**Background**

After surgery, a fracture or a stroke, a wrist that can't move itself has to be bent slowly and often, or it stiffens. Clinics and patients at home need a tabletop wrist continuous passive motion machine for this. It is sold through dealers in therapy equipment, who also repair it, so the drive and the electronics must come out with hand tools.

**Goals**

- Bend the wrist through 90° and back. This 90° can be placed anywhere between 90° of palmar flexion and 90° of dorsiflexion, within 10° of what the therapist asks.
- Give up to 4 N m at the wrist, at 1 to 4°/s.
- Reverse when the wrist resists. A second limit must act above 4 N m and below 8.3 N m at every position, even if the software hangs.
- Hold the hand where it is when power fails.
- Take a left or a right hand, with a palm up to 95 x 33 mm and a forearm up to 95 mm wide.
- Let the patient start and pause it with the free hand, without reaching over the machine.

**Constraints**

- It stands on an ordinary table and stays upright with a 1 kg hand on it and 27 N of forearm in place.
- It survives a healthy wrist's full push, 8.3 N m, against the stopped machine.
- No more than 420 mm long and 175 mm wide with the hand level. The forearm rests no higher than 100 mm above the table.
- Mass up to 2 kg.
- Supply: 12 V from an external medical adapter, 7 W at most while running at full torque. No mains inside.
- Fingers must not get into the drive inside the housing.
- Indoor use.
- 300 machines a year, by a small workshop for rehabilitation equipment. It has no dedicated moulds and assembles by hand in small batches.

---

**1. Loads at the wrist.** A 1 kg hand bears about 70 mm ahead of the hinge, so its weight asks 9.8 N x 0.07 m = 0.7 N m. The drive must give 4 N m. The structure must hold 8.3 N m, which is 119 N at the same place.

**2. Drive 90°, preset the other 90°.** A rod and crank driven through the whole 180° would lose its lever arm at both ends. I drive only 90°, with the crank running from 45° behind the vertical to 45° before it. The pin lies 35 mm behind and 35 mm below the hinge, so the arm is 35 mm at the ends and 49.5 mm in the middle, and the stroke is 70 mm. The hand plate is then set by hand against this crank.

A motor on the hinge line would save the linkage. But a 28 mm gear motor with encoder is 77 mm long, and outside a cheek at 64.5 mm it would reach 141.5 mm from the middle. The width limit allows 87.5 mm.

**3. A swinging actuator under the forearm.** The crank pin rises and falls by 49.5 - 35 = 14.5 mm. A fixed rod would need a slotted joint, so the whole actuator swings 3.7° about a rear pin.

The motor lies above the screw, 29 mm away. In line, its 77 mm would replace only the 24 mm gear case and make the 380 mm machine about 433 mm long, over the limit. The gear case reaches 78 mm above the walls' lower edge, under a trough whose underside is at 81 mm.

**4. Motor, gears and screw.** 4 N m at the ends needs 4 / 0.035 = 114 N.

- A Tr8x1.5 screw with a friction of 0.2 takes 114 N x 3.6 mm x tan(3.8° + 11.3°) = 0.11 N m.
- Through 24 and 34 teeth, the motor gives 0.08 N m. It is rated at 0.2 N m.
- At 220 rpm the rod moves 220 x 24/34 x 1.5/60 = 3.9 mm/s. That is 4.5°/s at mid stroke, where the plate is slowest.
- The lead angle of 3.8° lies under the friction angle even at a friction of 0.1 (5.7°), so the screw holds without a brake.

Two 696 ball bearings, trapped between a shoulder and the motor plate, take thrust both ways.

**5. Measure thrust, not current.** Between a friction of 0.1 and 0.2, the screw's torque for one thrust rises by about 60%, so motor current is a poor guard for a wrist. The thrust passes through the gear case's 1.5 mm floor, which carries two strain gauges.

The controller reverses at the set torque. A comparator, without software, blocks the motor at 140 N: 4.9 N m at the ends and 6.9 N m in the middle. With 8% gauge error this spans 4.5 to 7.5 N m, inside the required band.

**6. Seven holes at the hinge.** Two discs on the yoke and two on the hand plate turn on common bushes. A sprung 3 mm pin locks one pair in seven holes, 15° apart, so no setting is more than 7.5° off. At 8.3 N m the pin carries 8,300 / 19.5 = 426 N, or 60 MPa in shear and about 400 MPa in bending, with the load 2.5 mm from its seat; the pin is hardened. On the other side a screw runs in a slot, so the pin stays over its holes while the knob is pulled.

**7. One side takes all the torque.** Only the pin's side locks, so one yoke arm twists with the full load. The arm is 11 x 4 mm in S355 steel: 8,300 / (0.263 x 11 x 16) = 179 MPa in shear, about 310 MPa equivalent, against a yield of 355. By the same sum, an arm 9 mm wide would reach about 395 MPa, over the yield.

The hand plate is 5 mm aluminium for the same reason. In 4 mm, its bend reliefs would reach an estimated 160 MPa at 8.3 N m, about the sheet's minimum yield; in 5 mm they see at most 160 x 4/5 = 128 MPa. I mill it to 2 mm under the fingers, where mass tips the machine.

**8. A housing of bonded sheet.** Without moulds, the box is routed ABS, 5 mm at the sides and 6 mm at the ends, with a hot-formed trough. Plastic also lets the radio receiver sit inside.

The 8.3 N m push puts 8.3 / 0.035 = 237 N on the rear wall. Four M3 screws hold the actuator there through steel sleeves, which take the screws' preload off the ABS. Where the rod leaves the front wall, a 2 mm acetal shield rides up and down with it and keeps the window covered.

**9. Holding the hand and arm.** The plate is symmetric, with a thumb loop on each side, so either hand fits. Elastic holds the fingers; hook-and-loop straps hold palm and forearm. The forearm strap is 470 mm long and still laps by about 50 mm at the largest arm.

**10. Electrics.** One board stands against a side wall in a slotted holder. Its six plugs all have different numbers of ways, so none can be swapped. End switches open the motor's lead directly. No lead crosses the wrist, and only the leads to the actuator flex, by its 3.7°. A radio handset serves the free hand. Radio can fail and the rocker is on one side only, so a latching push button in the adapter's lead also cuts the 12 V, without software. It lies 1 m along the lead from the machine, and so reaches either side.

**Making, at 300 a year**

- ABS walls, cover and board holder: routed from flat sheet; corner blocks sawn.
- Brackets, yoke, discs, hand plate, channel: laser cut and, where needed, bent. Yoke and plate are welded in jigs, and their hinge bores finished afterwards.
- Gear case, bearing block, guide and slider: milled.
- Push rod and pivots turned; gears hobbed.
- Straps, tabs and pads cut, the tabs sewn on; shield laser cut.
- Bought: gear motor, screw set, bearings, bushes, index plunger, gauges, switches, handset, stop button, labels.

**Assembly and service**

1. Bond the housing and press in the inserts.
2. Fit panel parts, board and shield.
3. Build the actuator on the bench, lift it in from below and screw it to the rear wall.
4. Plug in its leads, then screw the rod onto the nut through the window.
5. Fit the hinge brackets, then yoke and hand plate as one unit, then pivots and crank pin.
6. Trim the gauges against a weight, close the base with four screws, and add pad, labels and strap.

For repair, the base comes off and the board slides down out of its rails. The actuator leaves the way it came, once the hand unit and the rod are off.

**Check against the brief**

- 90° travel, placed within 10°: met, 7.5° at worst. On an ordinary table the plate clears the top only in the first three holes. In the third, a man's hand 190 mm long still reaches 190 x 0.5 - 23 x 0.87 = 75 mm below a hinge 69 mm up, so for the last five the machine must stand at the table's edge. That part is missed. The plate alone hangs 136 mm below the hinge, and clearing the top would lift the forearm to at least 155 mm, over the 100 allowed, so I ask the buyer whether the edge will do.
- 4 N m: the motor has it, with 0.08 of 0.2 N m used. But gauges that read 8% high would reverse it at 4 x 0.92 = 3.7 N m, so the controller's top setting must rise to 4 / 0.92 = 4.35 N m, still under the cut-out's 4.9.
- 1 to 4°/s: the upper end is met, 4.5°/s at the slowest place. At the stroke's ends the same rod speed gives 6.4°/s, so the controller slows the motor there, to 220 x 4/6.4 = 138 rpm for 4°/s. Smooth running at 1°/s is to be tested.
- Reversing when the wrist resists: to be tested with the controller's software.
- Second limit between 4 and 8.3 N m: met by calculation, 4.5 to 7.5 N m.
- Hold without power: met.
- Either hand, and the hand and forearm sizes: met, as the straps still lap by 45 mm on a 95 x 33 mm palm and by 50 mm on a 95 mm forearm. The pad lies 23 mm above the hinge, and the wrist's own joint higher still, so the hand creeps on the pad; comfort is to be tested. With a 33 mm palm the joint is about 23 + 33/2 = 40 mm up, so at 90° the hand has to creep about 40 mm along the pad, and the forearm as far along the trough, against their straps. The hinge must come up toward the joint, or the plate and the forearm's rest must each get a slide.
- Start and pause with the free hand: met. The handset starts and pauses, and the button in the adapter's lead stops the machine when radio fails.
- Upright with hand and arm: met. The arm gives 27 N x 97 mm = 2.6 N m against 9.8 N x 117 mm = 1.1 N m. With no arm in the trough, about 1 kg on the plate may tip it. The forearm must be strapped in first and freed last, and a label on each side of the trough says so.
- 8.3 N m push: yoke and hand plate hold by calculation, the plate with at most 128 MPa against a yield of about 160. Its bends, 5 mm inside in 5 mm sheet, have to be tried, and the push is to be tested. The bonds of the ABS walls and the brackets' inserts, which carry the same 237 N, have still to be worked out.
- Size: met, 380 x 157 mm, forearm at 88 mm.
- Mass: the pieces add up to about 1.82 kg by estimate. Gaiter and angle sensor may bring that to 1.82 + 0.14 = 1.96 kg, close to the limit; to be weighed with them on.
- 12 V, no mains inside, 7 W: met while running, 12 V x (0.46 + 0.05 A) = 6.1 W by estimate. A stalled motor at its 0.6 A limit briefly takes 7.8 W.
- Fingers out of the drive: met at the window, but missed outside it: the crank's lugs close to about 3 mm from the shield, and only the thrust limit protects a finger there. A folding gaiter from front wall to yoke must cover them; how small it folds has to be tried.
- Repair with hand tools: met, but after a new board or gear case the gauges must be trimmed against a weight again.
- Indoor use: met, as the steel is stainless, coated, plated, blackened or greased, and the motor's bare gearbox stays dry inside the housing.

One more miss: the index setting isn't sensed. Every stop clears the patient's limits, but a knob pulled while running goes unnoticed. A sensor on the fixed hinge bracket must read the plate's angle, so that the controller stops when plate and crank no longer turn together. How it reads past the yoke's disc, which turns between bracket and plate, has to be worked out.

The model below has neither gaiter nor angle sensor. I hold its release for these two, which together may add 0.14 kg at most, for the hinge's offset from the wrist, and for the buyer's answer on the table's edge.

design.py (build123d, millimetres) builds the pieces and their assembly, and ends with product, the parts list, where each made piece names the folder of its shop programs. Its other words: bodies: what moves as one, the first standing still; joins: how the copies of a body hold; joints: a tree, each at 0 in the pose drawn; after: joints that move first; holds_by: the pair that keeps a setting, or hand, or load; stops: copies that meet at the end of a range; loops: pins that close a linkage; couples: gears, screws, belts and cables; followers: pushed along until they touch; cables: drawn only; order: each copy with the way it comes from, and how far; show: about six seconds of the product at work; along: threaded on before the wire is fixed; beside: lies by the product; edge: stands at a table's edge; carries: the load of its use; yearly: how many are made in a year; spec: the ratings, loads, sizes and flows of such a product; drives: what moves each axis; tools: tool points with their payload; unit: two parts of one bought reducer or screw. Part 1 of 3:

FILE: design.py
"""Wrist continuous passive motion machine.

A lead screw actuator swings on the rear wall and pushes a crank on the yoke through 90 degrees.
A sprung plunger locks the hand plate to the yoke in one of seven index holes, so that this stroke lies anywhere
between 90 degrees of palmar flexion and 90 degrees of dorsiflexion.
"""
import math

from build123d import *


# ---- Axes. Heights are above the walls' lower edge.
BASE = 2  # the walls' lower edge above the table
AXIS_X, AXIS_Z = 244, 67  # the wrist's axis
WRIST = 43
SWEEP = 90  # driven travel, up from level
CRANK = 35  # the crank pin lies this far behind and below the axis, with the plate level
REAR_X, REAR_Z = 20, AXIS_Z - CRANK  # the actuator's rear pin
RETRACTED = AXIS_X - CRANK - REAR_X  # pin to pin
STROKE = 2 * CRANK

# ---- Clearance holes and tapping drills
CLEAR = {2: 2.4, 3: 3.4, 4: 4.5}
SNUG_M3 = 3.2  # a close fit for M3
INSERT_HOLE = {3: 4, 4: 5}  # the holes that these heat-set inserts are sold for, d + 1; their knurls are about 0.5 larger, and melt in
PITCH = {2: 0.4, 3: 0.5, 4: 0.7, 5: 0.8, 6: 1}

# ---- Housing
LENGTH, WIDTH, HEIGHT = 200, 102, 104
SIDE_T, END_T, END_LIP = 5, 6, 2  # the end walls' spigots locate sides and trough
INSIDE = WIDTH / 2 - SIDE_T
TOP_R, BOTTOM_R, END_R = 4, 2, 1.5
TROUGH_R, TROUGH_T = 63, 3
TROUGH_Z = HEIGHT + math.sqrt(TROUGH_R**2 - INSIDE**2)  # centre of the trough's arc
PAD_T, PAD_ANGLE, PAD_INSET = 2, 88, 1
WINDOW_W, WINDOW_TOP, WINDOW_R = 33, 53, 5
WINDOW_SILL = 11.5
SILL_R, SILL_Z, SILL_DEPTH = 10, WINDOW_SILL + 2, 1.7  # a cove runs the sill out into the shield's face, so that the rod has no ledge to close on
REBATE_W, REBATE_TOP = 37, 70  # behind the window the wall is only its lip
GROOVE_W, GROOVE_T, GROOVE_R = 43, 2.4, 7  # the shield slides in grooves behind the lip
SHIELD_W, SHIELD_LOW, SHIELD_HIGH, SHIELD_T, SHIELD_R = GROOVE_W - 0.6, -21, 35, 2, 6  # it covers the window at every swing
SHIELD_HOLE, SHIELD_FLOAT = 15.6, 3  # its slot leaves the rod its side float
SHIELD_SPARE = 2.5  # it can rise this far past level; the nut meets its hard stop at 1.5
SHIELD_X = LENGTH - END_LIP - (GROOVE_T + SHIELD_T) / 2  # its inner face
CONTROLS_X, SOCKET_Z, ROCKER_Z, LAMP_Z = 24, 17, 37, 55
SOCKET_HOLE, LAMP_M, LAMP_HOLE = 8.2, 5, 5.2
PANEL_T, RECESS_D = 2, 22  # the wall is thinned for the rocker's wings
REAR_SCREW_Y, REAR_SCREW_Z = 25, 18  # to each side of the rear pin
COUNTERBORE_D, COUNTERBORE_H = 7.6, 2
LIMITER_D, LIMITER_HEAD, LIMITER_HEAD_T, LIMITER_HOLE = 5, 7.5, 0.5, 5.1  # steel sleeves take the rear screws' preload off the ABS
LABEL_W, LABEL_H, LABEL_T = 48, 22, 0.2
ARM_LABEL_W, ARM_LABEL_H, ARM_LABEL_X = 48, 18, 162  # on both side walls, ahead of the strap anchors
COVER_T, COVER_Z, COVER_PLAY = 3, 1, 0.2
FLOOR = COVER_Z + COVER_T
NOTCH_X, NOTCH_W, NOTCH_R = SHIELD_X - 0.6, 53, 4.5  # the shield dips through a notch in the cover
SINK_D = 6.8  # countersink for ISO 10642 M3
BLOCK_W, BLOCK_H, BLOCK_HOLE = 10, 14, 9  # corner blocks
BLOCKS = [(x, s * (INSIDE - BLOCK_W / 2)) for x in (END_T + BLOCK_W / 2, LENGTH - END_T - BLOCK_W / 2) for s in (-1, 1)]
FOOT_D, FOOT_X, FOOT_Y = 8, 6.2, 33  # at the cover's ends, against tipping
FEET = [(x, s * FOOT_Y) for x in (FOOT_X, LENGTH - FOOT_X) for s in (-1, 1)]

# ---- Strap anchors and forearm strap
ANCHOR_X, ANCHOR_Z, ANCHOR_PITCH = LENGTH / 2, 87, 52
ANCHOR_T, ANCHOR_LEG = 3, 12
ANCHOR_BRIDGE, ANCHOR_SLOT, ANCHOR_TOP = 9.5, 20.5, 27.5  # above the screws
ANCHOR_SLOT_H = 4
STRAP_W, BAND_T, LAP_GAP = 55, 1.5, 0.2
STRAP_UNDER_END, STRAP_END, TAB_L, TAB_T = 48, -44, 40, 1
STRAP_FOLD, FOLD_PITCH = 34, 3 * BAND_T  # half the width of the folded slack, and the distance between its layers
SEAM_ROWS, STITCH_L, STITCH_W, STITCH_PITCH, STITCH_DEPTH = (2, 7), 2, 0.7, 3, 0.25  # two rows, from a tab's inner end
STRAP_TOP = ANCHOR_Z + ANCHOR_TOP + 2 * BAND_T + LAP_GAP

# Flanged plain bush
BUSH_BORE = 8  # shaft diameter
BUSH_OD = 10  # housing bore
BUSH_L = 7.5  # length in all, flange included
BUSH_FLANGE = 15  # flange diameter
BUSH_T = 1  # flange thickness
BUSH_CH = 0.8  # length of the lead-in outside

# Miniature index plunger for sheet
PLUNGER_D = 6  # body's thread
PLUNGER_PIN = 3  # pin diameter, hardened
PLUNGER_TRAVEL = 4  # the pin stands out by, and draws back by
PLUNGER_THREAD = 6  # thread length under the hexagon
PLUNGER_AF = 9  # hexagon across flats
PLUNGER_HEX = 2  # hexagon height
PLUNGER_KNOB = 12  # knob diameter
PLUNGER_KNOBH = 7  # knob height

# Steel rivet bush M6, the plunger's seat
BOSS_D, BOSS_H = 11, 3  # body, with a serrated shoulder
BOSS_SPIGOT = 8.7  # spigot, and its hole
BOSS_FLARE = 0.8  # its end is riveted over into a countersink this deep

# Shoulder screw ISO 7379, the pin of both clevises
PIN_D = 6  # shoulder diameter
PIN_UNDER = 0.03  # the ground shoulder lies this far under it
PIN_L = 25  # shoulder length
PIN_M = 5  # thread, major diameter
PIN_B = 9.5  # thread length below the shoulder, neck included
PIN_NECK, PIN_NECKW = 3.86, 2.4  # neck between thread and shoulder
PIN_RELIEF = 2  # grinding relief under the head; the washer lies there
PIN_HEAD, PIN_K = 10, 4.5  # head diameter and height
PIN_HEX, PIN_SOCKET = 3, 2.4  # hexagon socket
PIN_WASHER = 1.6  # ISO 7089 M6

# Wrapped bush lined with PTFE, in the eyes of push rod and gear case
EYE_BUSH_BORE = PIN_D  # shaft diameter
EYE_BUSH_OD = 8  # housing bore, H7
EYE_BUSH_L = 10  # length
EYE_BUSH_WALL = 1  # wall thickness
EYE_BUSH_CH = 0.6  # length of the 20 degree lead-in outside

# ---- Hinges. Sizes are from the wrist's axis, with the plate level.
BRACKET_T, BRACKET_BEND, BRACKET_H, BRACKET_FOOT = 3, 4, 40, 18
BRACKET_SCREW_Y, BRACKET_SCREW_Z = 39, 13
BRACKET_RIM, BRACKET_RIB, BRACKET_HUB, BRACKET_WINDOW = 4, 8, 9, -33
STOP_W, UPPER_STOP_X, UPPER_STOP_Z, LOWER_STOP_X, LOWER_STOP_Z = 3.5, -23.5, 27.5, -3.5, -29
DISC_D, DISC_T, DISC_EDGE = 55, 3, 0.5  # tumbling rounds the rims
SIDE_PLAY, BUSH_SLIP = 0.5, 0.1
# Yoke and hand plate are welded on spacer bars, to 0.3 in width. Coated, they nest with 0.86 a side; the shims leave 0.36.
DISC_GAP, SHIM_D, SHIM_T = 1, 24, 0.5
INDEX_Y = WIDTH / 2 + BUSH_T + SIDE_PLAY  # inner faces of index disc, plate disc and cheek
DISC_Y = INDEX_Y + DISC_T + DISC_GAP
CHEEK_Y = DISC_Y + DISC_T
INDEX_R, INDEX_STEP, INDEX_COUNT, INDEX_FIRST = 19.5, 15, 7, -45
INDEX_HOLE, INDEX_SPAN = PLUNGER_PIN + 0.1, INDEX_STEP * (INDEX_COUNT - 1)
INDEX_HOLES = [(INDEX_R * math.cos(a), INDEX_R * math.sin(a)) for a in (math.radians(INDEX_FIRST - k * INDEX_STEP) for k in range(INDEX_COUNT))]
STOP_SCREW_L, STOP_PLAY = 6, 0.3  # the near disc's screw runs in a slot, which ends just past the first and last hole
PIVOT_D, PIVOT_PLAY, PIVOT_HEAD, PIVOT_HEAD_H = BUSH_BORE, 0.04, 11, 3.3
PIVOT_SPIGOT, PIVOT_SPIGOT_L, PIVOT_M, PIVOT_THREAD = 6, 2.5, 4, 7
PIVOT_SOCKET, PIVOT_SOCKET_H = 4, 3

# ---- Yoke
YOKE_T, YOKE_BEND, YOKE_Z = 4, 4, -29
YOKE_X, YOKE_Y = -23, 34  # middle of the cross plate and of the arms
ARM_W = 11  # the arm on the plunger's side takes the whole wrist torque; 9 x 5 would not bend so tightly
CROSS_H, CROSS_R = 28, 4
YOKE_RELIEF = 2  # bend relief
DISC_TAB_W, TENON_W, TENON_PLAY = 16, 9, 0.2
ARM_LOW = YOKE_Z - ARM_W / 2
LUG_T, LUG_Y, LUG_R, LUG_ROOT, LUG_NOSE = 3, 8.5, 8, (-42, -20), -29  # coated, the lugs clear the rod by 0.9 a side

# ---- Hand plate
# The plunger's cheek twists with the whole wrist torque. At 4 N m its reliefs see 62 MPa at most, and 128 at a healthy wrist's push.
PLATE_T, PLATE_BEND, PLATE_TOP = 5, 5, 21
TONGUE_X, TONGUE_T = 77, 2  # under the fingers it is milled thin, which keeps the machine from tipping
PLATE_Y = CHEEK_Y - PLATE_BEND  # where the cheeks' bends begin
SHOULDER_X, BEND_END = 25, 43.5
PLATE_RELIEF, RELIEF_R, RELIEF_Y = 3, 3, 51  # the bend's front relief opens into a round under the pad
HEEL = [(-2, 26, 12), (SHOULDER_X, 47, 3), (SHOULDER_X, PLATE_Y)]  # one half of the outline: x, y, radius
LOBES = [(BEND_END + PLATE_RELIEF, 59, 1), (77, 82, 24), (99, 72, 12), (98, 44, 11), (132, 42.5, 14)]
TIP = (137, 0, 150)
CHEEK_REAR, CHEEK_FRONT, CHEEK_LOW, CHEEK_END, CHEEK_HUB, CHEEK_HOLE = -22.5, 45, -2.5, 9.5, 10, 12
CHEEK_SLIT, SLIT_FOOT, SLIT_FOOT_R = 1.5, 4.5, 2  # the bend's rear relief widens to a round foot
PIVOT_L = CHEEK_Y + PLATE_T - 1 - PIVOT_HEAD_H - WIDTH / 2  # the pivot's head lies 1 mm inside the cheek's face, close to the disc
BAND_W, SLOT_W = 20, 3
RIB_COUNT, RIB_W, RIB_H = 10, 1.4, 0.2  # the elastic is woven with ribs
SLOT_PLAY = (SLOT_W - BAND_T) / 2
FINGER_X, FINGER_LEGS, FINGER_H = 92, (3, 18.5, 24.5, 41.5), (16, 14)  # legs from the middle; inner and outer arches above the pad
PALM_X, PALM_Y, PALM_H = 56, 32, 13
PALM_CROWN, PALM_BEND, PALM_SLOPE = 16, 30, 24  # the arch: where it turns down, its radius there, and its fall
PALM_UNDER_END, PALM_TAB, PALM_TAIL = -8, 2, 12  # the lower end, the tab's start, and its run down the slope
PALM_FOLD = 23.5  # half the width of the folded slack
PALM_PUSH = 70  # where the hand bears
THUMB_X, THUMB_Y, THUMB_TURN, THUMB_HALF, THUMB_H = 63, 50, 14, 9, 5
HANG, THUMB_HANG = 10, 12  # slack of the finger band and of the thumb loops under the plate
PAD_TOP, PLATE_UNDER, TONGUE_UNDER = PLATE_TOP + PAD_T, PLATE_TOP - PLATE_T, PLATE_TOP - TONGUE_T

# ---- Actuator. x runs along the rod from the rear pin.
MODULE, PINION_TEETH, WHEEL_TEETH, BACKLASH = 1, 24, 34, 0.1
MOTOR_Z = MODULE * (PINION_TEETH + WHEEL_TEETH) / 2
LEAD, SCREW_D = 1.5, 8  # ISO 2904 Tr8x1.5: its root of 6.2 cleans up to the bearings' 6
REAR_BRACKET_T, REAR_BRACKET_H, REAR_BRACKET_Y = 3, 48, 31
EYE_R, EYE_W, EYE_LEAD = 7, 16, 0.4
CASE_X, CASE_FLOOR, CASE_END = 9, 1.5, 33  # the floor carries the thrust to the eye, and is the gauges' diaphragm: 37 MPa at 140 N
GAUGE_Y, GAUGE_L, GAUGE_W, GAUGE_T = 15, 13, 4, 0.6  # one grid near the eye and one near the wall, on each side
CASE_HALF, CASE_CORNER, CASE_CROWN = 23.5, 5.5, 17
WHEEL_ROOM, PINION_ROOM, ROOM_FILLET = 21, 14.5, 6
CASE_SCREWS = [(s * y, z) for y, z in ((18, -18), (16, 19.5)) for s in (-1, 1)]
TAP_DEPTH, TAP_HOLE_DEPTH = 7, 9
MOTOR_PLATE_T, MOTOR_PLATE_HOLE = 3, 13
FACE_X = CASE_END + MOTOR_PLATE_T  # face of the motor and of the bearing block
BEARING_BORE, BEARING_D, BEARING_W, BEARING_RING = 6, 15, 5, 8.9  # 696
BEARING_BLOCK_L, BEARING_SHOULDER = 16, 13
BEARING_SCREWS = [(y, z) for y in (-8, 8) for z in (-7.5, 7.5)]
CHANNEL_T, CHANNEL_HALF, CHANNEL_WEB, CHANNEL_EDGE, CHANNEL_END = 2, 11, -13, 19, 170
BLOCK_R = 3  # clears the channel's bends
GUIDE_X, GUIDE_END, GUIDE_BORE = 144.5, 173, 15.2
BOLT_Y = 13.5
BEARING_BOLTS, GUIDE_BOLTS = (FACE_X + 4.5, FACE_X + 12), (GUIDE_X + 5, CHANNEL_END - 5)
HUB_D, HUB_L, WHEEL_W, PINION_W, WHEEL_BOSS = 14, 6, 6, 7, 4
WHEEL_X = FACE_X - WHEEL_BOSS - HUB_L - WHEEL_W
PINION_X = WHEEL_X - 0.5
SET_SCREW_X = FACE_X - WHEEL_BOSS - HUB_L / 2
SCREW_FROM, SCREW_JOURNAL, SCREW_SHOULDER, SCREW_TO = 12.5, WHEEL_X + 2, FACE_X + 2 * BEARING_W, 148
SCREW_END_M, SCREW_RELIEF, SCREW_RELIEF_D, SHAFT_FLAT, FLAT_L = 5, 2, 3.8, 5.5, 6
COLLAR_D, COLLAR_L, COLLAR_NOSE, COLLAR_PILOT, COLLAR_GAP = 11, 5.5, 0.5, 1.2, 0.3  # centred on the journal, and screwed on the thread
COLLAR_PIN, COLLAR_PIN_X = 1.5, SCREW_SHOULDER + 3.5
SCREW_THREAD = SCREW_SHOULDER + COLLAR_PILOT + COLLAR_GAP
NUT_X, NUT_FLANGE, NUT_FLANGE_T, NUT_D, NUT_L, NUT_THREAD = 54, 17, 2.5, 12, 30.5, 12
SLIDER_X, SLIDER_L, SLIDER_PLAY, SLIDER_BACK, SLIDER_CAM = NUT_X + NUT_FLANGE_T, 16, 0.25, -10, 13
RAMP_L, RAMP_H = 5, 3
ROD_D, ROD_BORE, ROD_DEPTH, ROD_NOSE, ROD_THREAD = 15, 11, 105, 7, 15
ROD_CHAMFER, ROD_LEAD = 2, 0.5
ROD_POINT = ROD_BORE / 2 / math.tan(math.radians(59))  # the drill's cone
ROD_X = SLIDER_X + SLIDER_L
ROD_L = RETRACTED + ROD_NOSE - ROD_X
SWITCH_Y, SWITCH_XS = 27.4, (66.5, 132.5)  # the switches open 0.7 past the stroke; the hard stops lie 2 past it
EAR_L, EAR_EDGE, SWITCH_SLOT = 20, 32, 4  # the switches are set in slots
CLIP_W, CLIP_H, CLIP_BASE = 7, 4, 1
CHANNEL_CLIPS, CASE_CLIP = [(148, 0), (128, 12)], (27, -7)  # x, y on the channel's upper flange; x, z on the gear case's side

# Planetary gear motor, 28 mm
GEARMOTOR_D, GEARMOTOR_MOTOR, GEARMOTOR_GEAR, GEARMOTOR_CAN, GEARMOTOR_ENC = 28, 27.7, 27, 38, 12
GEARMOTOR_SHAFT, GEARMOTOR_CUT, GEARMOTOR_E = 6, 12, 16
GEARMOTOR_BOSS, GEARMOTOR_BH, GEARMOTOR_PCD, GEARMOTOR_DEEP = 16, 2, 22, 5
MOTOR_HOLES = [(a * GEARMOTOR_PCD / math.sqrt(8), b * GEARMOTOR_PCD / math.sqrt(8)) for a in (-1, 1) for b in (-1, 1)]

# Subminiature roller switch, 20 x 10
SWITCH_HX = -8.6  # lever's hinge along x
SWITCH_HY = 7.6  # lever's hinge above the mounting holes
SWITCH_REACH = 16  # lever's length from its hinge
SWITCH_LIFT = 12.5  # lever's slope at rest
SWITCH_WIDE = 3.6  # lever width
SWITCH_ROLLER = 4.8  # roller diameter, 0 for a plain lever
SWITCH_RISE = 3.4  # roller's axis above the lever
SWITCH_L = 19.8  # case length
SWITCH_H = 10.2  # case height
SWITCH_T = 6.4  # case thickness
SWITCH_BELOW = 2.9  # mounting holes above the case's foot
SWITCH_PITCH = 9.5  # between the mounting holes
SWITCH_HOLE = 2.35  # mounting hole
SWITCH_PX = -2.5  # plunger from the middle, along x
SWITCH_PD = 2  # plunger diameter
SWITCH_TX = [-8, 0.8, 8]  # terminals along x
SWITCH_TERM_W = 3.2  # terminal width
SWITCH_TERM_L = 6.4  # terminal length
SWITCH_TERM_T = 0.5  # terminal thickness
SWITCH_EYE = 1.6  # hole in the terminal, 0 for none

# Round rocker switch
ROCKER_HOLE = 15  # hole in the panel
ROCKER_BEZEL = 18  # bezel's diameter
ROCKER_LIP = 1.8  # bezel's height above the panel
ROCKER_PANEL_MIN = 0.8  # thinnest panel
ROCKER_PANEL_MAX = 2.5  # thickest panel
ROCKER_DEPTH = 12  # body behind the panel's front, without terminals
ROCKER_BALL = 12.2  # rocker's diameter
ROCKER_TIP = 10  # rocker's tilt to either side
ROCKER_TABS = [(0, -3.5), (0, 3.5)]  # terminals' places
ROCKER_TAB = 4.8  # terminals' width
ROCKER_TAB_T = 0.8  # terminals' thickness
ROCKER_TAB_L = 7  # terminals' length

# ---- Control board. It stands against the switch side wall, on the cover, with its parts toward the actuator.
# Its origin is the upper rear corner, and its y points down.
BOARD_L, BOARD_W, BOARD_T = 120, 45, 1.6
HOLDER_T, HOLDER_BACK, HOLDER_RIM, HOLDER_LIP, HOLDER_SLOT, HOLDER_PLAY = 8, 3, 5, 2, 1.8, 0.2
HOLDER_BAR, HOLDER_R, REST_X, REST_W = 1, 4.5, 51, 6  # a rest backs the board's middle against the plugs
BOARD_X = LENGTH - END_T - BLOCK_W - HOLDER_RIM - BOARD_L  # the holder is bonded against the front corner block
WALL_CLIPS = [(46, 62), (125, 77), (160, 64), (118, 62)]  # x, z: panel leads, lamp, the actuator's bow, end switches
XH_PITCH, XH_PIN_HOLE, XH_H, PLUG_H = 2.5, 1, 7, 9.5  # JST XH
# x, y, ways, and what it serves. No two have the same number of ways, so each plug has only one place.
HEADERS = {"J1": (6.5, 5, 2, "Supply"), "J2": (16.25, 5, 3, "Rocker"), "J3": (90.5, 5, 5, "Lamp"), "J4": (65, 5, 6, "Motor"), "J5": (39.5, 5, 4, "End switch"),
           "J6": (16, 40, 7, "Gauge")}
SHUNT, LIMIT_UPPER, LIMIT_LOWER = 0.3, 10000, 5600  # ohms: R2, R3 and R4 set the bridge's current limit, 0.6 A

# ---- Remote control
REMOTE_L, REMOTE_W, REMOTE_NOSE, REMOTE_DOOR = 140, 33, 32, 77
REMOTE_LAYERS = (3, 7, 12)  # tops of back, frame and front
KEY_L, KEY_W, KEY_FIRST, KEY_PITCH = 24, 8, 41.5, 12
REMOTE_AT = (50, -95)

# ---- Stop button in the adapter's lead
BUTTON_L, BUTTON_W, BUTTON_H, BUTTON_D, BUTTON_RISE = 50, 36, 14, 28, 8
BUTTON_AT = (120, -140)

MIN = (Align.CENTER, Align.CENTER, Align.MIN)
MAX = (Align.CENTER, Align.CENTER, Align.MAX)


# ================================================================ Sketch helpers
def rounded_edges(corners, close):
    """Lines and tangent arcs through corners (u, v) or (u, v, radius)."""
    points = [Vector(c[0], c[1]) for c in corners]
    stops, edges = [], []
    for k, (here, corner) in enumerate(zip(points, corners)):
        if len(corner) < 3 or not corner[2] or not close and k in (0, len(points) - 1):
            stops.append((here, here))
            continue
        back, ahead = (points[k - 1] - here).normalized(), (points[(k + 1) % len(points)] - here).normalized()
        half, radius = math.radians(back.get_angle(ahead)) / 2, corner[2]
        start, end = (here + way * (radius / math.tan(half)) for way in (back, ahead))
        edges.append(Edge.make_three_point_arc(start, here + (back + ahead).normalized() * (radius / math.sin(half) - radius), end))
        stops.append((start, end))
    pairs = zip(stops, stops[1:] + stops[:1] * close)
    return edges + [Edge.make_line(a[1], b[0]) for a, b in pairs if (a[1] - b[0]).length > 1e-6]


def outline(corners):
    """A face inside a polygon with rounded corners."""
    face = Face(Wire(rounded_edges(corners, True))).clean()
    return face if face.normal_at().Z > 0 else -face


def ribbon(corners, thickness):
    """The section of a bent strip: corners (u, v, inner radius) lie on its middle line."""
    points = [Vector(c[0], c[1]) for c in corners]
    ways = [(b - a).normalized() for a, b in zip(points, points[1:])]
    sides = {1: [], -1: []}
    for point, corner, before, after in zip(points, corners, ways[:1] + ways, ways + ways[-1:]):
        left = Vector(-before.Y - after.Y, before.X + after.X) / (1 + before.dot(after))
        for side, found in sides.items():
            at = point + left * (side * thickness / 2)
            outer = side * before.cross(after).Z < 0
            found.append((at.X, at.Y, corner[2] + thickness * outer if len(corner) > 2 else 0))
    return outline(sides[1] + sides[-1][::-1])


def both_halves(half, middle=()):
    """Corners of an outline that is symmetric about v = 0."""
    return [*half, *middle, *[(c[0], -c[1], *c[2:]) for c in half[::-1]]]


def across(y):
    """The plane at y on which a sketch's u is x and its v is z. It faces -y."""
    return Plane.XZ.offset(-y)


# ================================================================ Housing
def housing_section():
    with BuildSketch() as section:
        add(outline([(-WIDTH / 2, 0, BOTTOM_R), (WIDTH / 2, 0, BOTTOM_R), (WIDTH / 2, HEIGHT, TOP_R), (-WIDTH / 2, HEIGHT, TOP_R)]))
        with Locations((0, TROUGH_Z)):
            Circle(TROUGH_R, mode=Mode.SUBTRACT)
    return section.sketch


def side_wall(side):
    with BuildPart() as wall:
        with BuildSketch(Plane.YZ.offset(END_LIP)):
            add(outline([(side * INSIDE, 0), (side * WIDTH / 2, 0, BOTTOM_R), (side * WIDTH / 2, HEIGHT, TOP_R), (side * INSIDE, HEIGHT)]))
        extrude(amount=LENGTH - 2 * END_LIP)
        with BuildSketch(across(side * INSIDE)):
            with Locations((ANCHOR_X, ANCHOR_Z)), GridLocations(ANCHOR_PITCH, 0, 2, 1):
                Circle(INSERT_HOLE[4] / 2)
        extrude(amount=SIDE_T, both=True, mode=Mode.SUBTRACT)
    return wall.part


def make_plain_side_wall():
    return side_wall(1)


def make_switch_side_wall():
    with BuildPart() as wall:
        add(side_wall(-1))
        with BuildSketch(across(-INSIDE)):
            for z, d in ((SOCKET_Z, SOCKET_HOLE), (ROCKER_Z, ROCKER_HOLE), (LAMP_Z, LAMP_HOLE)):
                with Locations((CONTROLS_X, z)):
                    Circle(d / 2)
        extrude(amount=SIDE_T, mode=Mode.SUBTRACT)
        with BuildSketch(across(-INSIDE)):
            with Locations((CONTROLS_X, ROCKER_Z)):
                Circle(RECESS_D / 2)
        extrude(amount=SIDE_T - PANEL_T, mode=Mode.SUBTRACT)
    return wall.part


def window_outline():
    return outline([(s * WINDOW_W / 2, z, WINDOW_R) for s, z in ((-1, WINDOW_SILL), (1, WINDOW_SILL), (1, WINDOW_TOP), (-1, WINDOW_TOP))])


def rebate_outline(low=0, width=REBATE_W, corner=WINDOW_R):
    return outline([(-width / 2, low), (width / 2, low), (width / 2, REBATE_TOP, corner), (-width / 2, REBATE_TOP, corner)])


def end_wall(window):
    """Its outer face lies at x = 0, and the spigot points to +x."""
    with BuildPart() as wall:
        with BuildSketch(Plane.YZ):
            add(housing_section())
            if window:
                add(window_outline(), mode=Mode.SUBTRACT)
        extrude(amount=END_LIP)
        fillet(wall.edges().group_by(Axis.X)[0], END_R)
        with BuildSketch(Plane.YZ.offset(END_LIP)):
            with Locations((0, FLOOR)):
                Rectangle(2 * INSIDE, HEIGHT, align=(Align.CENTER, Align.MIN))
            with Locations((0, TROUGH_Z)):
                Circle(TROUGH_R + TROUGH_T, mode=Mode.SUBTRACT)
            if window:
                add(rebate_outline(), mode=Mode.SUBTRACT)
        extrude(amount=END_T - END_LIP)
    return wall.part


def make_rear_wall():
    with BuildPart() as wall:
        add(end_wall(False))
        with Locations(Plane((0, 0, REAR_Z), x_dir=(0, 1, 0), z_dir=(-1, 0, 0))), GridLocations(2 * REAR_SCREW_Y, 2 * REAR_SCREW_Z, 2, 2):
            CounterBoreHole(LIMITER_HOLE / 2, COUNTERBORE_D / 2, COUNTERBORE_H)
    return wall.part


def make_front_wall():
    with BuildPart() as wall:
        add(end_wall(True))
        with BuildSketch(Plane.YZ.offset(END_LIP)):
            add(rebate_outline(width=GROOVE_W, corner=GROOVE_R))
        extrude(amount=GROOVE_T, mode=Mode.SUBTRACT)
        with BuildSketch(Plane.XY.offset(SILL_Z)):
            with Locations((SILL_DEPTH - SILL_R, 0)):
                SlotCenterToCenter(WINDOW_W - 2 * WINDOW_R, 2 * SILL_R, rotation=90)
                Rectangle(SILL_R, WIDTH, align=(Align.MAX, Align.CENTER), mode=Mode.INTERSECT)
        revolve(axis=Axis((SILL_DEPTH - SILL_R, 0, SILL_Z), (0, 1, 0)), mode=Mode.SUBTRACT)
        with Locations(Plane.YZ), Locations((0, AXIS_Z)), GridLocations(2 * BRACKET_SCREW_Y, 2 * BRACKET_SCREW_Z, 2, 2):
            Hole(INSERT_HOLE[4] / 2)
    return wall.part


def make_trough():
    with BuildPart() as trough:
        with BuildSketch(Plane.YZ.offset(END_LIP)):
            with Locations((0, TROUGH_Z)):
                Circle(TROUGH_R + TROUGH_T)
                Circle(TROUGH_R, mode=Mode.SUBTRACT)
                Rectangle(2 * INSIDE, TROUGH_Z, align=(Align.CENTER, Align.MAX), mode=Mode.INTERSECT)
        extrude(amount=LENGTH - 2 * END_LIP)
    return trough.part


def make_trough_pad():
    reach = 2 * TROUGH_R * math.tan(math.radians(PAD_ANGLE / 2))
    with BuildPart() as pad:
        with BuildSketch(Plane.YZ.offset(PAD_INSET)):
            with Locations((0, TROUGH_Z)):
                Circle(TROUGH_R)
                Circle(TROUGH_R - PAD_T, mode=Mode.SUBTRACT)
                Polygon((0, 0), (-reach, -2 * TROUGH_R), (reach, -2 * TROUGH_R), align=None, mode=Mode.INTERSECT)
        extrude(amount=LENGTH - 2 * PAD_INSET)
    return pad.part


def make_corner_block():
    with BuildPart() as block:
        Box(BLOCK_W, BLOCK_W, BLOCK_H, align=MIN)
        Cylinder(INSERT_HOLE[3] / 2, BLOCK_HOLE, align=MIN, mode=Mode.SUBTRACT)
    return block.part


def make_bottom_cover():
    with BuildPart() as cover:
        with BuildSketch():
            with Locations((LENGTH / 2, 0)):
                RectangleRounded(LENGTH - 2 * (END_LIP + COVER_PLAY), 2 * (INSIDE - COVER_PLAY), 1)
            with Locations((NOTCH_X, 0)):
                RectangleRounded(4 * NOTCH_R, NOTCH_W, NOTCH_R, align=(Align.MIN, Align.CENTER), mode=Mode.SUBTRACT)
        extrude(amount=COVER_T)
        with Locations(*[Location((x, y, 0), (180, 0, 0)) for x, y in BLOCKS]):
            CounterSinkHole(CLEAR[3] / 2, SINK_D / 2, counter_sink_angle=90)
    return cover.part


def holder_outline():
    """A comb: a bar along the board's upper edge, a leg under each end, and the rest."""
    gap = lambda a, b: [(b, BOARD_W), (b, HOLDER_BAR, HOLDER_R), (a, HOLDER_BAR, HOLDER_R), (a, BOARD_W)]
    return outline([(-HOLDER_RIM, -HOLDER_RIM), (BOARD_L + HOLDER_RIM, -HOLDER_RIM), (BOARD_L + HOLDER_RIM, BOARD_W),
                    *gap(REST_X + REST_W / 2, BOARD_L - HOLDER_LIP), *gap(HOLDER_LIP, REST_X - REST_W / 2), (-HOLDER_RIM, BOARD_W)])


def make_board_holder():
    """In the board's coordinates. The board slides up its two rails to the stop, and the cover keeps it there."""
    rail = HOLDER_RIM + HOLDER_LIP
    with BuildPart() as holder:
        with BuildSketch():
            add(holder_outline())
        extrude(amount=-HOLDER_BACK)
        with BuildSketch():
            with Locations((-HOLDER_RIM, -HOLDER_RIM), (BOARD_L - HOLDER_LIP, -HOLDER_RIM)):
                Rectangle(rail, HOLDER_RIM + BOARD_W, align=Align.MIN)
            with Locations((REST_X, -HOLDER_RIM)):
                Rectangle(REST_W, HOLDER_RIM - HOLDER_PLAY, align=(Align.CENTER, Align.MIN))
        extrude(amount=HOLDER_T - HOLDER_BACK)
        with Locations((BOARD_L / 2, 0)), GridLocations(BOARD_L + 2 * HOLDER_PLAY - rail, 0, 2, 1):
            Box(rail, 4 * BOARD_W, HOLDER_SLOT, align=MIN, mode=Mode.SUBTRACT)
    return holder.part


def make_strap_anchor():
    """Flat, with its origin between the screws."""
    outer, inner, leg = (ANCHOR_PITCH + ANCHOR_LEG) / 2, (ANCHOR_PITCH - ANCHOR_LEG) / 2, ANCHOR_LEG / 2
    half = [(inner, ANCHOR_BRIDGE, 3), (inner, -leg, leg), (outer, -leg, leg), (outer, ANCHOR_TOP, 4)]
    with BuildPart() as anchor:
        with BuildSketch():
            add(outline(half + [(-u, v, r) for u, v, r in half[::-1]]))
            with Locations((0, ANCHOR_SLOT)):
                SlotOverall(STRAP_W + 2, ANCHOR_SLOT_H, mode=Mode.SUBTRACT)
            with GridLocations(ANCHOR_PITCH, 0, 2, 1):
                Circle(CLEAR[4] / 2, mode=Mode.SUBTRACT)
        extrude(amount=ANCHOR_T)
    return anchor.part


def band(corners, width, thickness=BAND_T):
    """A strip of webbing that runs across the machine, centred on x = 0."""
    with BuildPart() as strip:
        with BuildSketch(Plane.YZ):
            add(ribbon(corners, thickness))
        extrude(amount=width / 2, both=True)
    return strip.part


def elastic(corners):
    """A band with ribs along both faces."""
    core = [(*c[:2], c[2] + RIB_H) if len(c) > 2 else c for c in corners]
    with BuildPart() as strip:
        add(band(core, BAND_W, BAND_T - 2 * RIB_H))
        with GridLocations((BAND_W - RIB_W) / (RIB_COUNT - 1), 0, RIB_COUNT, 1):
            add(band(corners, RIB_W))
    return strip.part


def folds(half, top):
    """Corners of a strap's slack: it comes along z = top, turns back under itself at y = half, and again at -half."""
    return [(y, top - k * FOLD_PITCH, BAND_T) for y, k in ((half, 0), (half, 1), (-half, 1), (-half, 2))]


def seam(width, rows, top):
    """The dents of the stitches that hold a tab on its strap."""
    with BuildPart() as stitches:
        with BuildSketch(Plane.XY.offset(top)):
            with Locations(*[(0, y) for y in rows]), GridLocations(STITCH_PITCH, 0, (width - 2) // STITCH_PITCH, 1):
                Rectangle(STITCH_L, STITCH_W)
        extrude(amount=-STITCH_DEPTH)
    return stitches.part


def make_forearm_strap():
    """Loop webbing, 470 long: through both anchors and back over the top, where the hooks under its tab close on it.
    Over a forearm of 95 its ends still lap by 50. Without an arm, the slack lies folded in the trough."""
    y, low, first = WIDTH / 2 + ANCHOR_T + 2, ANCHOR_Z + ANCHOR_SLOT + (ANCHOR_SLOT_H - BAND_T) / 2, ANCHOR_Z + ANCHOR_TOP + BAND_T / 2
    second, rise = STRAP_TOP - BAND_T / 2, [(STRAP_FOLD + 1, low - 2 * FOLD_PITCH, 5), (INSIDE - 1, low, 5)]
    return band([(STRAP_UNDER_END, first), (-y, first, BAND_T), (-y, low, BAND_T), *folds(STRAP_FOLD, low), *rise,
                 (y, low, BAND_T), (y, second, BAND_T), (STRAP_END, second)], STRAP_W)


def make_strap_tab():
    with BuildPart() as tab:
        with BuildSketch():
            RectangleRounded(STRAP_W, TAB_L, 2)
        extrude(amount=TAB_T)
        add(seam(STRAP_W, [TAB_L / 2 - row for row in SEAM_ROWS], TAB_T), mode=Mode.SUBTRACT)
    return tab.part


# ================================================================ Hinges, yoke and hand plate
def hinge_bracket(side):
    """Its origin lies on the wrist's axis, in the machine's middle."""
    back, half, y = LENGTH - AXIS_X, BRACKET_H / 2, WIDTH / 2 - BRACKET_T / 2
    flat = back + BRACKET_T + BRACKET_BEND
    room = half - BRACKET_RIM
    with BuildPart() as bracket:
        with BuildSketch(across(side * y)):
            add(outline([(flat, -half), (LOWER_STOP_X - STOP_W, -half, 1), (LOWER_STOP_X - STOP_W, LOWER_STOP_Z, 1), (LOWER_STOP_X, LOWER_STOP_Z, 1),
                         (LOWER_STOP_X, -half, 1), (half, -half, half), (half, half, half), (UPPER_STOP_X, half, 1), (UPPER_STOP_X, UPPER_STOP_Z, 1),
                         (UPPER_STOP_X - STOP_W, UPPER_STOP_Z, 1), (UPPER_STOP_X - STOP_W, half, 1), (flat, half)]))
            with BuildSketch(mode=Mode.PRIVATE) as windows:
                add(outline([(BRACKET_WINDOW, -room, 8), (room, -room, room), (room, room, room), (BRACKET_WINDOW, room, 8)]))
                Rectangle(4 * half, BRACKET_RIB, mode=Mode.SUBTRACT)
                Circle(BRACKET_HUB, mode=Mode.SUBTRACT)
                fillet([v for v in windows.vertices() if abs(abs(v.Y) - BRACKET_RIB / 2) < 1e-6], 2)
            add(windows.sketch, mode=Mode.SUBTRACT)
            Circle(PIVOT_SPIGOT / 2, mode=Mode.SUBTRACT)
        extrude(amount=BRACKET_T / 2, both=True)
        with BuildSketch():
            add(ribbon([(flat, side * y), (back + BRACKET_T / 2, side * y, BRACKET_BEND), (back + BRACKET_T / 2, side * (WIDTH / 2 - BRACKET_FOOT))], BRACKET_T))
        extrude(amount=half, both=True)
        fillet([e for e in bracket.edges().filter_by(Axis.X) if abs(e.center().Y) < WIDTH / 2 - BRACKET_FOOT + 1e-6], 4)
        with Locations(*[Location((back, side * BRACKET_SCREW_Y, z), (0, 90, 0)) for z in (-BRACKET_SCREW_Z, BRACKET_SCREW_Z)]):
            Cylinder(CLEAR[4] / 2, BRACKET_T, align=MIN, mode=Mode.SUBTRACT)
    return bracket.part


def make_left_bracket():
    return hinge_bracket(1)


def make_right_bracket():
    return hinge_bracket(-1)


def disc_blank(edge):
    with BuildPart() as disc:
        Cylinder(DISC_D / 2, DISC_T, align=MIN)
        if edge:
            fillet(disc.edges().filter_by(GeomType.CIRCLE), edge)
    return disc.part


def yoke_disc(edge):
    """Flat. The yoke's arm is welded into the notch of its tab."""
    with BuildPart() as disc:
        add(disc_blank(edge))
        with BuildSketch():
            add(outline([(-DISC_TAB_W / 2, 0), (-DISC_TAB_W / 2, ARM_LOW, 1.5), (DISC_TAB_W / 2, ARM_LOW, 1.5), (DISC_TAB_W / 2, 0)]))
        extrude(amount=DISC_T)
        with Locations((0, ARM_LOW + TENON_W / 2)):
            Box(YOKE_T + TENON_PLAY, TENON_W, DISC_T, align=MIN, mode=Mode.SUBTRACT)
        Hole(BUSH_OD / 2)
    return disc.part


def make_index_disc(edge=DISC_EDGE):
    """The yoke's far disc, with the plunger's holes."""
    with BuildPart() as disc:
        add(yoke_disc(edge))
        with Locations(*INDEX_HOLES):
            Hole(INDEX_HOLE / 2)
    return disc.part


def make_slotted_disc(edge=DISC_EDGE):
    """The yoke's near disc. With the knob pulled, the ends of its slot keep the plunger over the row of holes."""
    with BuildPart() as disc:
        add(yoke_disc(edge))
        with BuildSketch():
            SlotArc(Edge.make_three_point_arc(*[INDEX_HOLES[k] for k in (0, INDEX_COUNT // 2, -1)]), PLUNGER_D + 2 * STOP_PLAY)
        extrude(amount=DISC_T, mode=Mode.SUBTRACT)
    return disc.part


def make_yoke():
    half = [(0, INDEX_Y + DISC_T), (0, YOKE_Y, YOKE_BEND), (YOKE_X, YOKE_Y, YOKE_BEND)]
    flat = YOKE_Y - YOKE_T / 2 - YOKE_BEND  # where the arms leave the cross plate
    with BuildPart() as yoke:
        with BuildSketch(Plane.YZ.offset(YOKE_X)):
            with Locations((0, YOKE_Z)):
                RectangleRounded(2 * YOKE_Y + YOKE_T, CROSS_H, CROSS_R)
                with GridLocations(2 * YOKE_Y + YOKE_T, 0, 2, 1):
                    Rectangle(2 * (YOKE_Y + YOKE_T / 2 - flat), ARM_W, mode=Mode.SUBTRACT)
                with GridLocations(2 * YOKE_Y + YOKE_T, ARM_W + YOKE_RELIEF, 2, 2):
                    SlotCenterToCenter(2 * (YOKE_Y + YOKE_T / 2 - flat), YOKE_RELIEF, mode=Mode.SUBTRACT)  # bend reliefs
        extrude(amount=YOKE_T / 2, both=True)
        with BuildSketch(Plane.XY.offset(YOKE_Z)):
            add(ribbon(half + [(YOKE_X, flat)], YOKE_T))
            mirror(about=Plane.XZ)
        extrude(amount=ARM_W / 2, both=True)
        with Locations((0, 0, ARM_LOW + TENON_W)), GridLocations(0, 2 * INDEX_Y + DISC_T, 1, 2):
            Box(YOKE_T, DISC_T, ARM_W, align=MIN, mode=Mode.SUBTRACT)  # the discs stand against these shoulders
    return yoke.part


def make_crank_lug():
    """Flat, with its origin on the wrist's axis."""
    back, nose = YOKE_X - YOKE_T / 2, -CRANK - LUG_R
    with BuildPart() as lug:
        with BuildSketch():
            add(outline([(nose, nose, LUG_R), (back, LUG_ROOT[0]), (back, LUG_ROOT[1]), (nose, LUG_NOSE, LUG_R)]))
            with Locations((-CRANK, -CRANK)):
                Circle(PIN_D / 2, mode=Mode.SUBTRACT)
        extrude(amount=LUG_T)
    return lug.part


def plate_disc(edge):
    """A disc of the hand plate, which slips on the yoke's bush."""
    with BuildPart() as disc:
        add(disc_blank(edge))
        Hole((BUSH_OD + BUSH_SLIP) / 2)
    return disc.part


def make_plain_disc(edge=DISC_EDGE):
    """The near one, tapped for the stop screw, which takes none of the drive's torque."""
    with BuildPart() as disc:
        add(plate_disc(edge))
        with Locations(INDEX_HOLES[0]):
            Hole(PLUNGER_D / 2)
    return disc.part


def make_plunger_disc(edge=DISC_EDGE):
    """The far one. The plunger's steel boss is riveted into it."""
    with BuildPart() as disc:
        add(plate_disc(edge))
        with Locations((*INDEX_HOLES[0], DISC_T)):
            CounterSinkHole(BOSS_SPIGOT / 2, BOSS_SPIGOT / 2 + BOSS_FLARE, counter_sink_angle=90)
    return disc.part


THUMBS = [Location((THUMB_X, s * THUMB_Y), s * THUMB_TURN) for s in (-1, 1)]


def strap_slots():
    with BuildSketch() as slots:
        with Locations(*[(x, s * y) for x, y in [(PALM_X, PALM_Y)] + [(FINGER_X, y) for y in FINGER_LEGS] for s in (-1, 1)]):
            SlotOverall(BAND_W + 2, SLOT_W)
        with Locations(*THUMBS), GridLocations(0, 2 * THUMB_HALF, 1, 2):
            SlotOverall(BAND_W + 2, SLOT_W)
    return slots.sketch


def hand_plate_blank():
    """Its origin lies on the wrist's axis. The cheeks are bent down from it."""
    relief = [(BEND_END, PLATE_Y), (BEND_END, RELIEF_Y), (BEND_END + PLATE_RELIEF, RELIEF_Y)]
    flat, end = PLATE_UNDER - PLATE_BEND, CHEEK_END
    slit = [(SHOULDER_X, flat), (SHOULDER_X, flat - CHEEK_SLIT, CHEEK_SLIT), (SHOULDER_X - SLIT_FOOT, flat - CHEEK_SLIT, SLIT_FOOT_R), (SHOULDER_X - CHEEK_SLIT, PLATE_TOP, 1)]
    y = CHEEK_Y + PLATE_T / 2
    with BuildPart() as cheek:
        with BuildSketch(across(y)):
            add(outline([(CHEEK_REAR, CHEEK_LOW, end), (CHEEK_FRONT, CHEEK_LOW, end), (CHEEK_FRONT, flat - 2, 4), (BEND_END, flat), *slit, (CHEEK_REAR, PLATE_TOP, end)]))
            Circle(CHEEK_HUB)
            Circle(CHEEK_HOLE / 2, mode=Mode.SUBTRACT)
        extrude(amount=PLATE_T / 2, both=True)
        with BuildSketch(Plane.YZ.offset(SHOULDER_X)):
            add(ribbon([(PLATE_Y, PLATE_TOP - PLATE_T / 2), (y, PLATE_TOP - PLATE_T / 2, PLATE_BEND), (y, flat)], PLATE_T))
        extrude(amount=BEND_END - SHOULDER_X)
    with BuildPart() as plate:
        with BuildSketch(Plane.XY.offset(PLATE_UNDER)):
            add(outline(both_halves(HEEL + relief + LOBES, [TIP])))
            with Locations((BEND_END + RELIEF_R, 0)), GridLocations(0, 2 * RELIEF_Y, 1, 2):
                Circle(RELIEF_R, mode=Mode.SUBTRACT)
            add(strap_slots(), mode=Mode.SUBTRACT)
        extrude(amount=PLATE_T)
        add(cheek.part)
        mirror(cheek.part, about=Plane.XZ)
    return plate.part


def make_hand_plate():
    with BuildPart() as plate:
        add(hand_plate_blank())
        with Locations((TONGUE_X, 0, TONGUE_UNDER)):
            Box(TIP[0], 2 * WIDTH, PLATE_T, align=(Align.MIN, Align.CENTER, Align.MAX), mode=Mode.SUBTRACT)
    return plate.part


def make_hand_pad():
    with BuildPart() as pad:
        with BuildSketch():
            add(outline(both_halves(HEEL + [(BEND_END, PLATE_Y, 5)] + LOBES[1:], [TIP])))
            add(strap_slots(), mode=Mode.SUBTRACT)
        extrude(amount=PAD_T)
    return pad.part


def finger_path():
    under, slack = TONGUE_UNDER - 1.2, PLATE_UNDER - HANG
    a, b, c, d = FINGER_LEGS
    inner, outer = (PAD_TOP + h - BAND_T / 2 for h in FINGER_H)
    arch = lambda u, v, z: [(y, z, (v - u - BAND_T) / 2) for y in (u, v)]
    half = arch(-a, a, under)[1:] + arch(a, b, inner) + arch(b, c, under) + arch(c, d, outer)
    lap = slack - BAND_T - LAP_GAP
    return [(BAND_W / 2, lap), (-d, lap, 5), *[(-y, z, r) for y, z, r in half[::-1]], *half, (d, slack, 5), (-BAND_W / 2, slack)]


def make_finger_band():
    """One elastic, woven through eight slots into four loops and bar tacked underneath."""
    return elastic(finger_path())


def palm_arch(lift, thickness, run):
    """Corners of a layer whose middle lies lift above the palm strap's outer one: the turn at the crown, and a point run down the slope."""
    slope, top = math.radians(PALM_SLOPE), PAD_TOP + PALM_H - BAND_T / 2
    turn = (PALM_CROWN + lift * math.tan(slope / 2), top + lift, PALM_BEND + lift - thickness / 2)
    return turn, (PALM_CROWN + run * math.cos(slope) + lift * math.sin(slope), top - run * math.sin(slope) + lift * math.cos(slope))


def make_palm_strap():
    """Loop webbing, 290 long: up through both slots and over the back of the hand, where the hooks under its tab close on it.
    Over a hand of 95 x 33 its ends still lap by 45. Without a hand, the slack lies folded under the plate."""
    y, under = PALM_Y - SLOT_PLAY, PLATE_UNDER - 2.5
    inner, _ = palm_arch(-BAND_T - LAP_GAP, BAND_T, 0)
    outer, end = palm_arch(0, BAND_T, PALM_TAIL)
    knee = lambda turn: turn[1] - (y - turn[0]) * math.tan(math.radians(PALM_SLOPE))
    return band([(PALM_UNDER_END, inner[1]), inner, (y, knee(inner), 4), (y, under, BAND_T), *folds(-PALM_FOLD, under),
                 (-y, under - 2 * FOLD_PITCH, 6), (-y, knee(outer), 5), (-outer[0], *outer[1:]), outer, end], BAND_W)


def palm_tab_path():
    turn, end = palm_arch((BAND_T + TAB_T) / 2, TAB_T, PALM_TAIL)
    return [(PALM_TAB, turn[1]), turn, end]


def make_palm_tab():
    with BuildPart() as tab:
        add(band(palm_tab_path(), BAND_W, TAB_T))
        add(seam(BAND_W, [PALM_TAB + row for row in SEAM_ROWS], PAD_TOP + PALM_H + TAB_T), mode=Mode.SUBTRACT)
    return tab.part


def thumb_path():
    top, under, y = PAD_TOP + THUMB_H - BAND_T / 2, PLATE_UNDER - THUMB_HANG, THUMB_HALF - SLOT_PLAY
    lap = under - BAND_T - LAP_GAP
    return [(4, under), (-y, under, BAND_T), (-y, top, 5), (y, top, 5), (y, lap, BAND_T), (-5, lap)]


def make_thumb_loop():
    """Through two slots, and bar tacked underneath. The thumb draws its slack up."""
    return elastic(thumb_path())

def make_pivot():
    """z = 0 is the shoulder that seats on the bracket; the head lies at +z."""
    shank, spigot, top = (PIVOT_D - PIVOT_PLAY) / 2, (PIVOT_SPIGOT - 0.02) / 2, PIVOT_L + PIVOT_HEAD_H
    with BuildPart() as pivot:
        with BuildSketch(Plane.XZ):
            add(outline([(0, -PIVOT_SPIGOT_L), (spigot - 0.3, -PIVOT_SPIGOT_L), (spigot, 0.3 - PIVOT_SPIGOT_L), (spigot, 0), (shank - 0.1, 0), (shank, 0.1), (shank, PIVOT_L),
                         (PIVOT_HEAD / 2, PIVOT_L), (PIVOT_HEAD / 2, top - 0.5), (PIVOT_HEAD / 2 - 0.5, top), (0, top)]))
        revolve(axis=Axis.Z)
        Hole((PIVOT_M - PITCH[PIVOT_M]) / 2)
        with Locations((0, 0, -PIVOT_SPIGOT_L)):
            Cylinder(PIVOT_M / 2, PIVOT_THREAD, align=MIN, mode=Mode.SUBTRACT)
        with Locations((0, 0, top)):
            Cylinder(PIVOT_SOCKET / 2, PIVOT_SOCKET_H + 1, align=MAX, mode=Mode.SUBTRACT)
        with BuildSketch(Plane.XY.offset(top)):
            RegularPolygon(PIVOT_SOCKET / 2 + 0.03, 6, major_radius=False)
        extrude(amount=-PIVOT_SOCKET_H, mode=Mode.SUBTRACT)
    return pivot.part


# ================================================================ Actuator
def make_rear_bracket():
    """Its origin lies on the rear pin, in the machine's middle. Turned over, it serves the other side."""
    back, y, half = END_T - REAR_X, LUG_Y + REAR_BRACKET_T / 2, REAR_BRACKET_H / 2
    flat = back + 2 * REAR_BRACKET_T
    with BuildPart() as bracket:
        with BuildSketch(across(y)):
            add(outline(both_halves([(flat, half), (0, half, 4), (EYE_R, EYE_R, 6)])))
            Circle(PIN_D / 2, mode=Mode.SUBTRACT)
        extrude(amount=REAR_BRACKET_T / 2, both=True)
        with BuildSketch():
            add(ribbon([(flat, y), (back + REAR_BRACKET_T / 2, y, REAR_BRACKET_T), (back + REAR_BRACKET_T / 2, REAR_BRACKET_Y)], REAR_BRACKET_T))
        extrude(amount=half, both=True)
        fillet(bracket.edges().filter_by(Axis.X).group_by(Axis.Y)[-1], 3)
        with Locations(*[Location((back, REAR_SCREW_Y, z), (0, 90, 0)) for z in (-REAR_SCREW_Z, REAR_SCREW_Z)]):
            Cylinder(3 / 2, REAR_BRACKET_T, align=MIN, mode=Mode.SUBTRACT)  # tapped M3
    return bracket.part


def case_outline():
    crown = MOTOR_Z + CASE_CROWN
    return outline([(-CASE_HALF, -CASE_HALF, CASE_CORNER), (CASE_HALF, -CASE_HALF, CASE_CORNER), (CASE_HALF, 12, 30), (14, crown, 15), (-14, crown, 15), (-CASE_HALF, 12, 30)])


def gear_room():
    """Two rounds, for wheel and pinion, joined by a rounded waist."""
    low, high = WHEEL_ROOM + ROOM_FILLET, PINION_ROOM + ROOM_FILLET
    v = (low**2 - high**2 + MOTOR_Z**2) / (2 * MOTOR_Z)
    u = math.sqrt(low**2 - v**2)
    with BuildSketch() as room:
        Polygon((0, 0), (u, v), (0, MOTOR_Z), (-u, v), align=None)
        with Locations((u, v), (-u, v)):
            Circle(ROOM_FILLET, mode=Mode.SUBTRACT)
        Circle(WHEEL_ROOM)
        with Locations((0, MOTOR_Z)):
            Circle(PINION_ROOM)
    return room.sketch


def make_gear_case():
    """z runs along the rod from the rear pin, y toward the motor."""
    with BuildPart() as case:
        with BuildSketch(Plane.XY.offset(CASE_X)):
            add(case_outline())
        extrude(amount=CASE_END - CASE_X)
        with BuildSketch(Plane.XY.offset(CASE_X + CASE_FLOOR)):
            add(gear_room())
        extrude(amount=CASE_END, mode=Mode.SUBTRACT)
        with BuildSketch(Plane.XY.offset(CASE_X)):
            RectangleRounded(EYE_W, 2 * EYE_R, 2)
        extrude(amount=-CASE_X - EYE_R)
        with Locations(Plane.YZ.offset(EYE_W / 2)):
            CounterSinkHole(EYE_BUSH_OD / 2, EYE_BUSH_OD / 2 + EYE_LEAD, EYE_W, counter_sink_angle=90)
        add(tapped_holes(CASE_SCREWS, CASE_END, -1), mode=Mode.SUBTRACT)
    return case.part


def tapped_holes(places, z, way):
    """Blind M3 holes that go from z along way."""
    with BuildPart() as holes:
        with Locations(*[Location((u, v, z), (90 - 90 * way, 0, 0)) for u, v in places]):
            Cylinder(3 / 2, TAP_DEPTH, align=MIN)
            Cylinder((3 - PITCH[3]) / 2, TAP_HOLE_DEPTH, align=MIN)
    return holes.part


def make_motor_plate():
    with BuildPart() as plate:
        with BuildSketch():
            add(case_outline())
            Circle(MOTOR_PLATE_HOLE / 2, mode=Mode.SUBTRACT)
            with Locations(*CASE_SCREWS):
                Circle(CLEAR[3] / 2, mode=Mode.SUBTRACT)
            with Locations(*BEARING_SCREWS):  # with the motor's pilot, they set the gears' centre distance
                Circle(SNUG_M3 / 2, mode=Mode.SUBTRACT)
            with Locations((0, MOTOR_Z)):
                Circle(GEARMOTOR_BOSS / 2 + 0.05, mode=Mode.SUBTRACT)
                with Locations(*MOTOR_HOLES):
                    Circle(SNUG_M3 / 2, mode=Mode.SUBTRACT)
        extrude(amount=MOTOR_PLATE_T)
    return plate.part


def block_outline():
    return outline([(u, s * CHANNEL_HALF, BLOCK_R) for u, s in ((CHANNEL_WEB, -1), (CHANNEL_EDGE - 1, -1), (CHANNEL_EDGE - 1, 1), (CHANNEL_WEB, 1))])


def channel_block(length, bore, bolts):
    """A block that fills the channel, bored along z and drilled across for the bolts."""
    with BuildPart() as block:
        with BuildSketch():
            add(block_outline())
            Circle(bore / 2, mode=Mode.SUBTRACT)
        extrude(amount=length)
        with Locations(*[Location((BOLT_Y, 0, z), (90, 0, 0)) for z in bolts]):
            Hole(SNUG_M3 / 2)
    return block.part


def make_bearing_block():
    with BuildPart() as block:
        add(channel_block(BEARING_BLOCK_L, BEARING_SHOULDER, [x - FACE_X for x in BEARING_BOLTS]))
        Cylinder(BEARING_D / 2, 2 * BEARING_W, align=MIN, mode=Mode.SUBTRACT)  # seat for two 696 bearings
        Cone(BEARING_D / 2 + 0.3, BEARING_D / 2, 0.3, align=MIN, mode=Mode.SUBTRACT)
        add(tapped_holes(BEARING_SCREWS, 0, 1), mode=Mode.SUBTRACT)
    return block.part


def make_guide_block():
    """z runs backward from its front face; y points down."""
    with BuildPart() as block:
        add(channel_block(GUIDE_END - GUIDE_X, GUIDE_BORE, [GUIDE_END - x for x in GUIDE_BOLTS]))
        Cone(GUIDE_BORE / 2 + ROD_LEAD, GUIDE_BORE / 2, ROD_LEAD, align=MIN, mode=Mode.SUBTRACT)
    return block.part


def make_window_shield():
    """Hangs on the rod and slides in the front wall, close behind the lip, so that no fingertip gets over the sill."""
    with BuildPart() as shield:
        with BuildSketch():
            with Locations((0, (SHIELD_LOW + SHIELD_HIGH) / 2)):
                RectangleRounded(SHIELD_W, SHIELD_HIGH - SHIELD_LOW, SHIELD_R)
            SlotCenterToCenter(SHIELD_FLOAT, SHIELD_HOLE, mode=Mode.SUBTRACT)
        extrude(amount=SHIELD_T)
    return shield.part


def make_drive_channel():
    """Open toward +y, with two ears on the lower flange for the end switches."""
    z, web, start = CHANNEL_HALF + CHANNEL_T / 2, CHANNEL_WEB - CHANNEL_T / 2, FACE_X + 0.5
    with BuildPart() as channel:
        with BuildSketch(Plane.YZ.offset(start)):
            add(ribbon([(CHANNEL_EDGE, z), (web, z, CHANNEL_T), (web, -z, CHANNEL_T), (CHANNEL_EDGE, -z)], CHANNEL_T))
        extrude(amount=CHANNEL_END - start)
        with BuildSketch(Plane.XY.offset(-z)):
            for x in SWITCH_XS:
                add(outline([(x - EAR_L / 2, CHANNEL_EDGE), (x + EAR_L / 2, CHANNEL_EDGE), (x + EAR_L / 2, EAR_EDGE, 2), (x - EAR_L / 2, EAR_EDGE, 2)]))
            with Locations(*[(x, SWITCH_Y) for x in SWITCH_XS]), GridLocations(SWITCH_PITCH, 0, 2, 1):
                SlotOverall(SWITCH_SLOT, CLEAR[2], rotation=90, mode=Mode.SUBTRACT)
        extrude(amount=CHANNEL_T / 2, both=True)
        with Locations(*[(x, BOLT_Y) for x in BEARING_BOLTS + GUIDE_BOLTS]):
            Hole(SNUG_M3 / 2)
        with BuildSketch(Plane.XZ):  # greasing window
            with Locations(((NUT_X + GUIDE_X) / 2, 0)):
                SlotOverall(STROKE, 8)
        extrude(amount=-2 * CHANNEL_WEB, mode=Mode.SUBTRACT)
    return channel.part


def gear_outline(teeth):
    """Involute teeth of 20 degrees, the first centred on +x."""
    pitch = MODULE * teeth / 2
    base, root, tip = pitch * math.cos(math.radians(20)), pitch - 1.25 * MODULE, pitch + MODULE
    involute = lambda r: math.tan(math.acos(min(base / r, 1))) - math.acos(min(base / r, 1))
    half = lambda r: (math.pi * MODULE / 2 - BACKLASH) / (2 * pitch) + involute(pitch) - involute(r)
    at = lambda r, a: Vector(r * math.cos(a), r * math.sin(a))
    foot, step, edges = max(base, root), 2 * math.pi / teeth, []
    for k in range(teeth):
        for s in (-1, 1):
            edges.append(Edge.make_three_point_arc(*[at(r, k * step + s * half(r)) for r in (foot, pitch, tip)]))
            if foot > root:
                edges.append(Edge.make_line(*[at(r, k * step + s * half(r)) for r in (root, foot)]))
        edges.append(Edge.make_three_point_arc(*[at(tip, k * step + s * half(tip)) for s in (-1, 0, 1)]))
        edges.append(Edge.make_three_point_arc(at(root, k * step + half(root)), at(root, (k + 0.5) * step), at(root, (k + 1) * step - half(root))))
    face = Face(Wire(edges))
    return face if face.normal_at().Z > 0 else -face
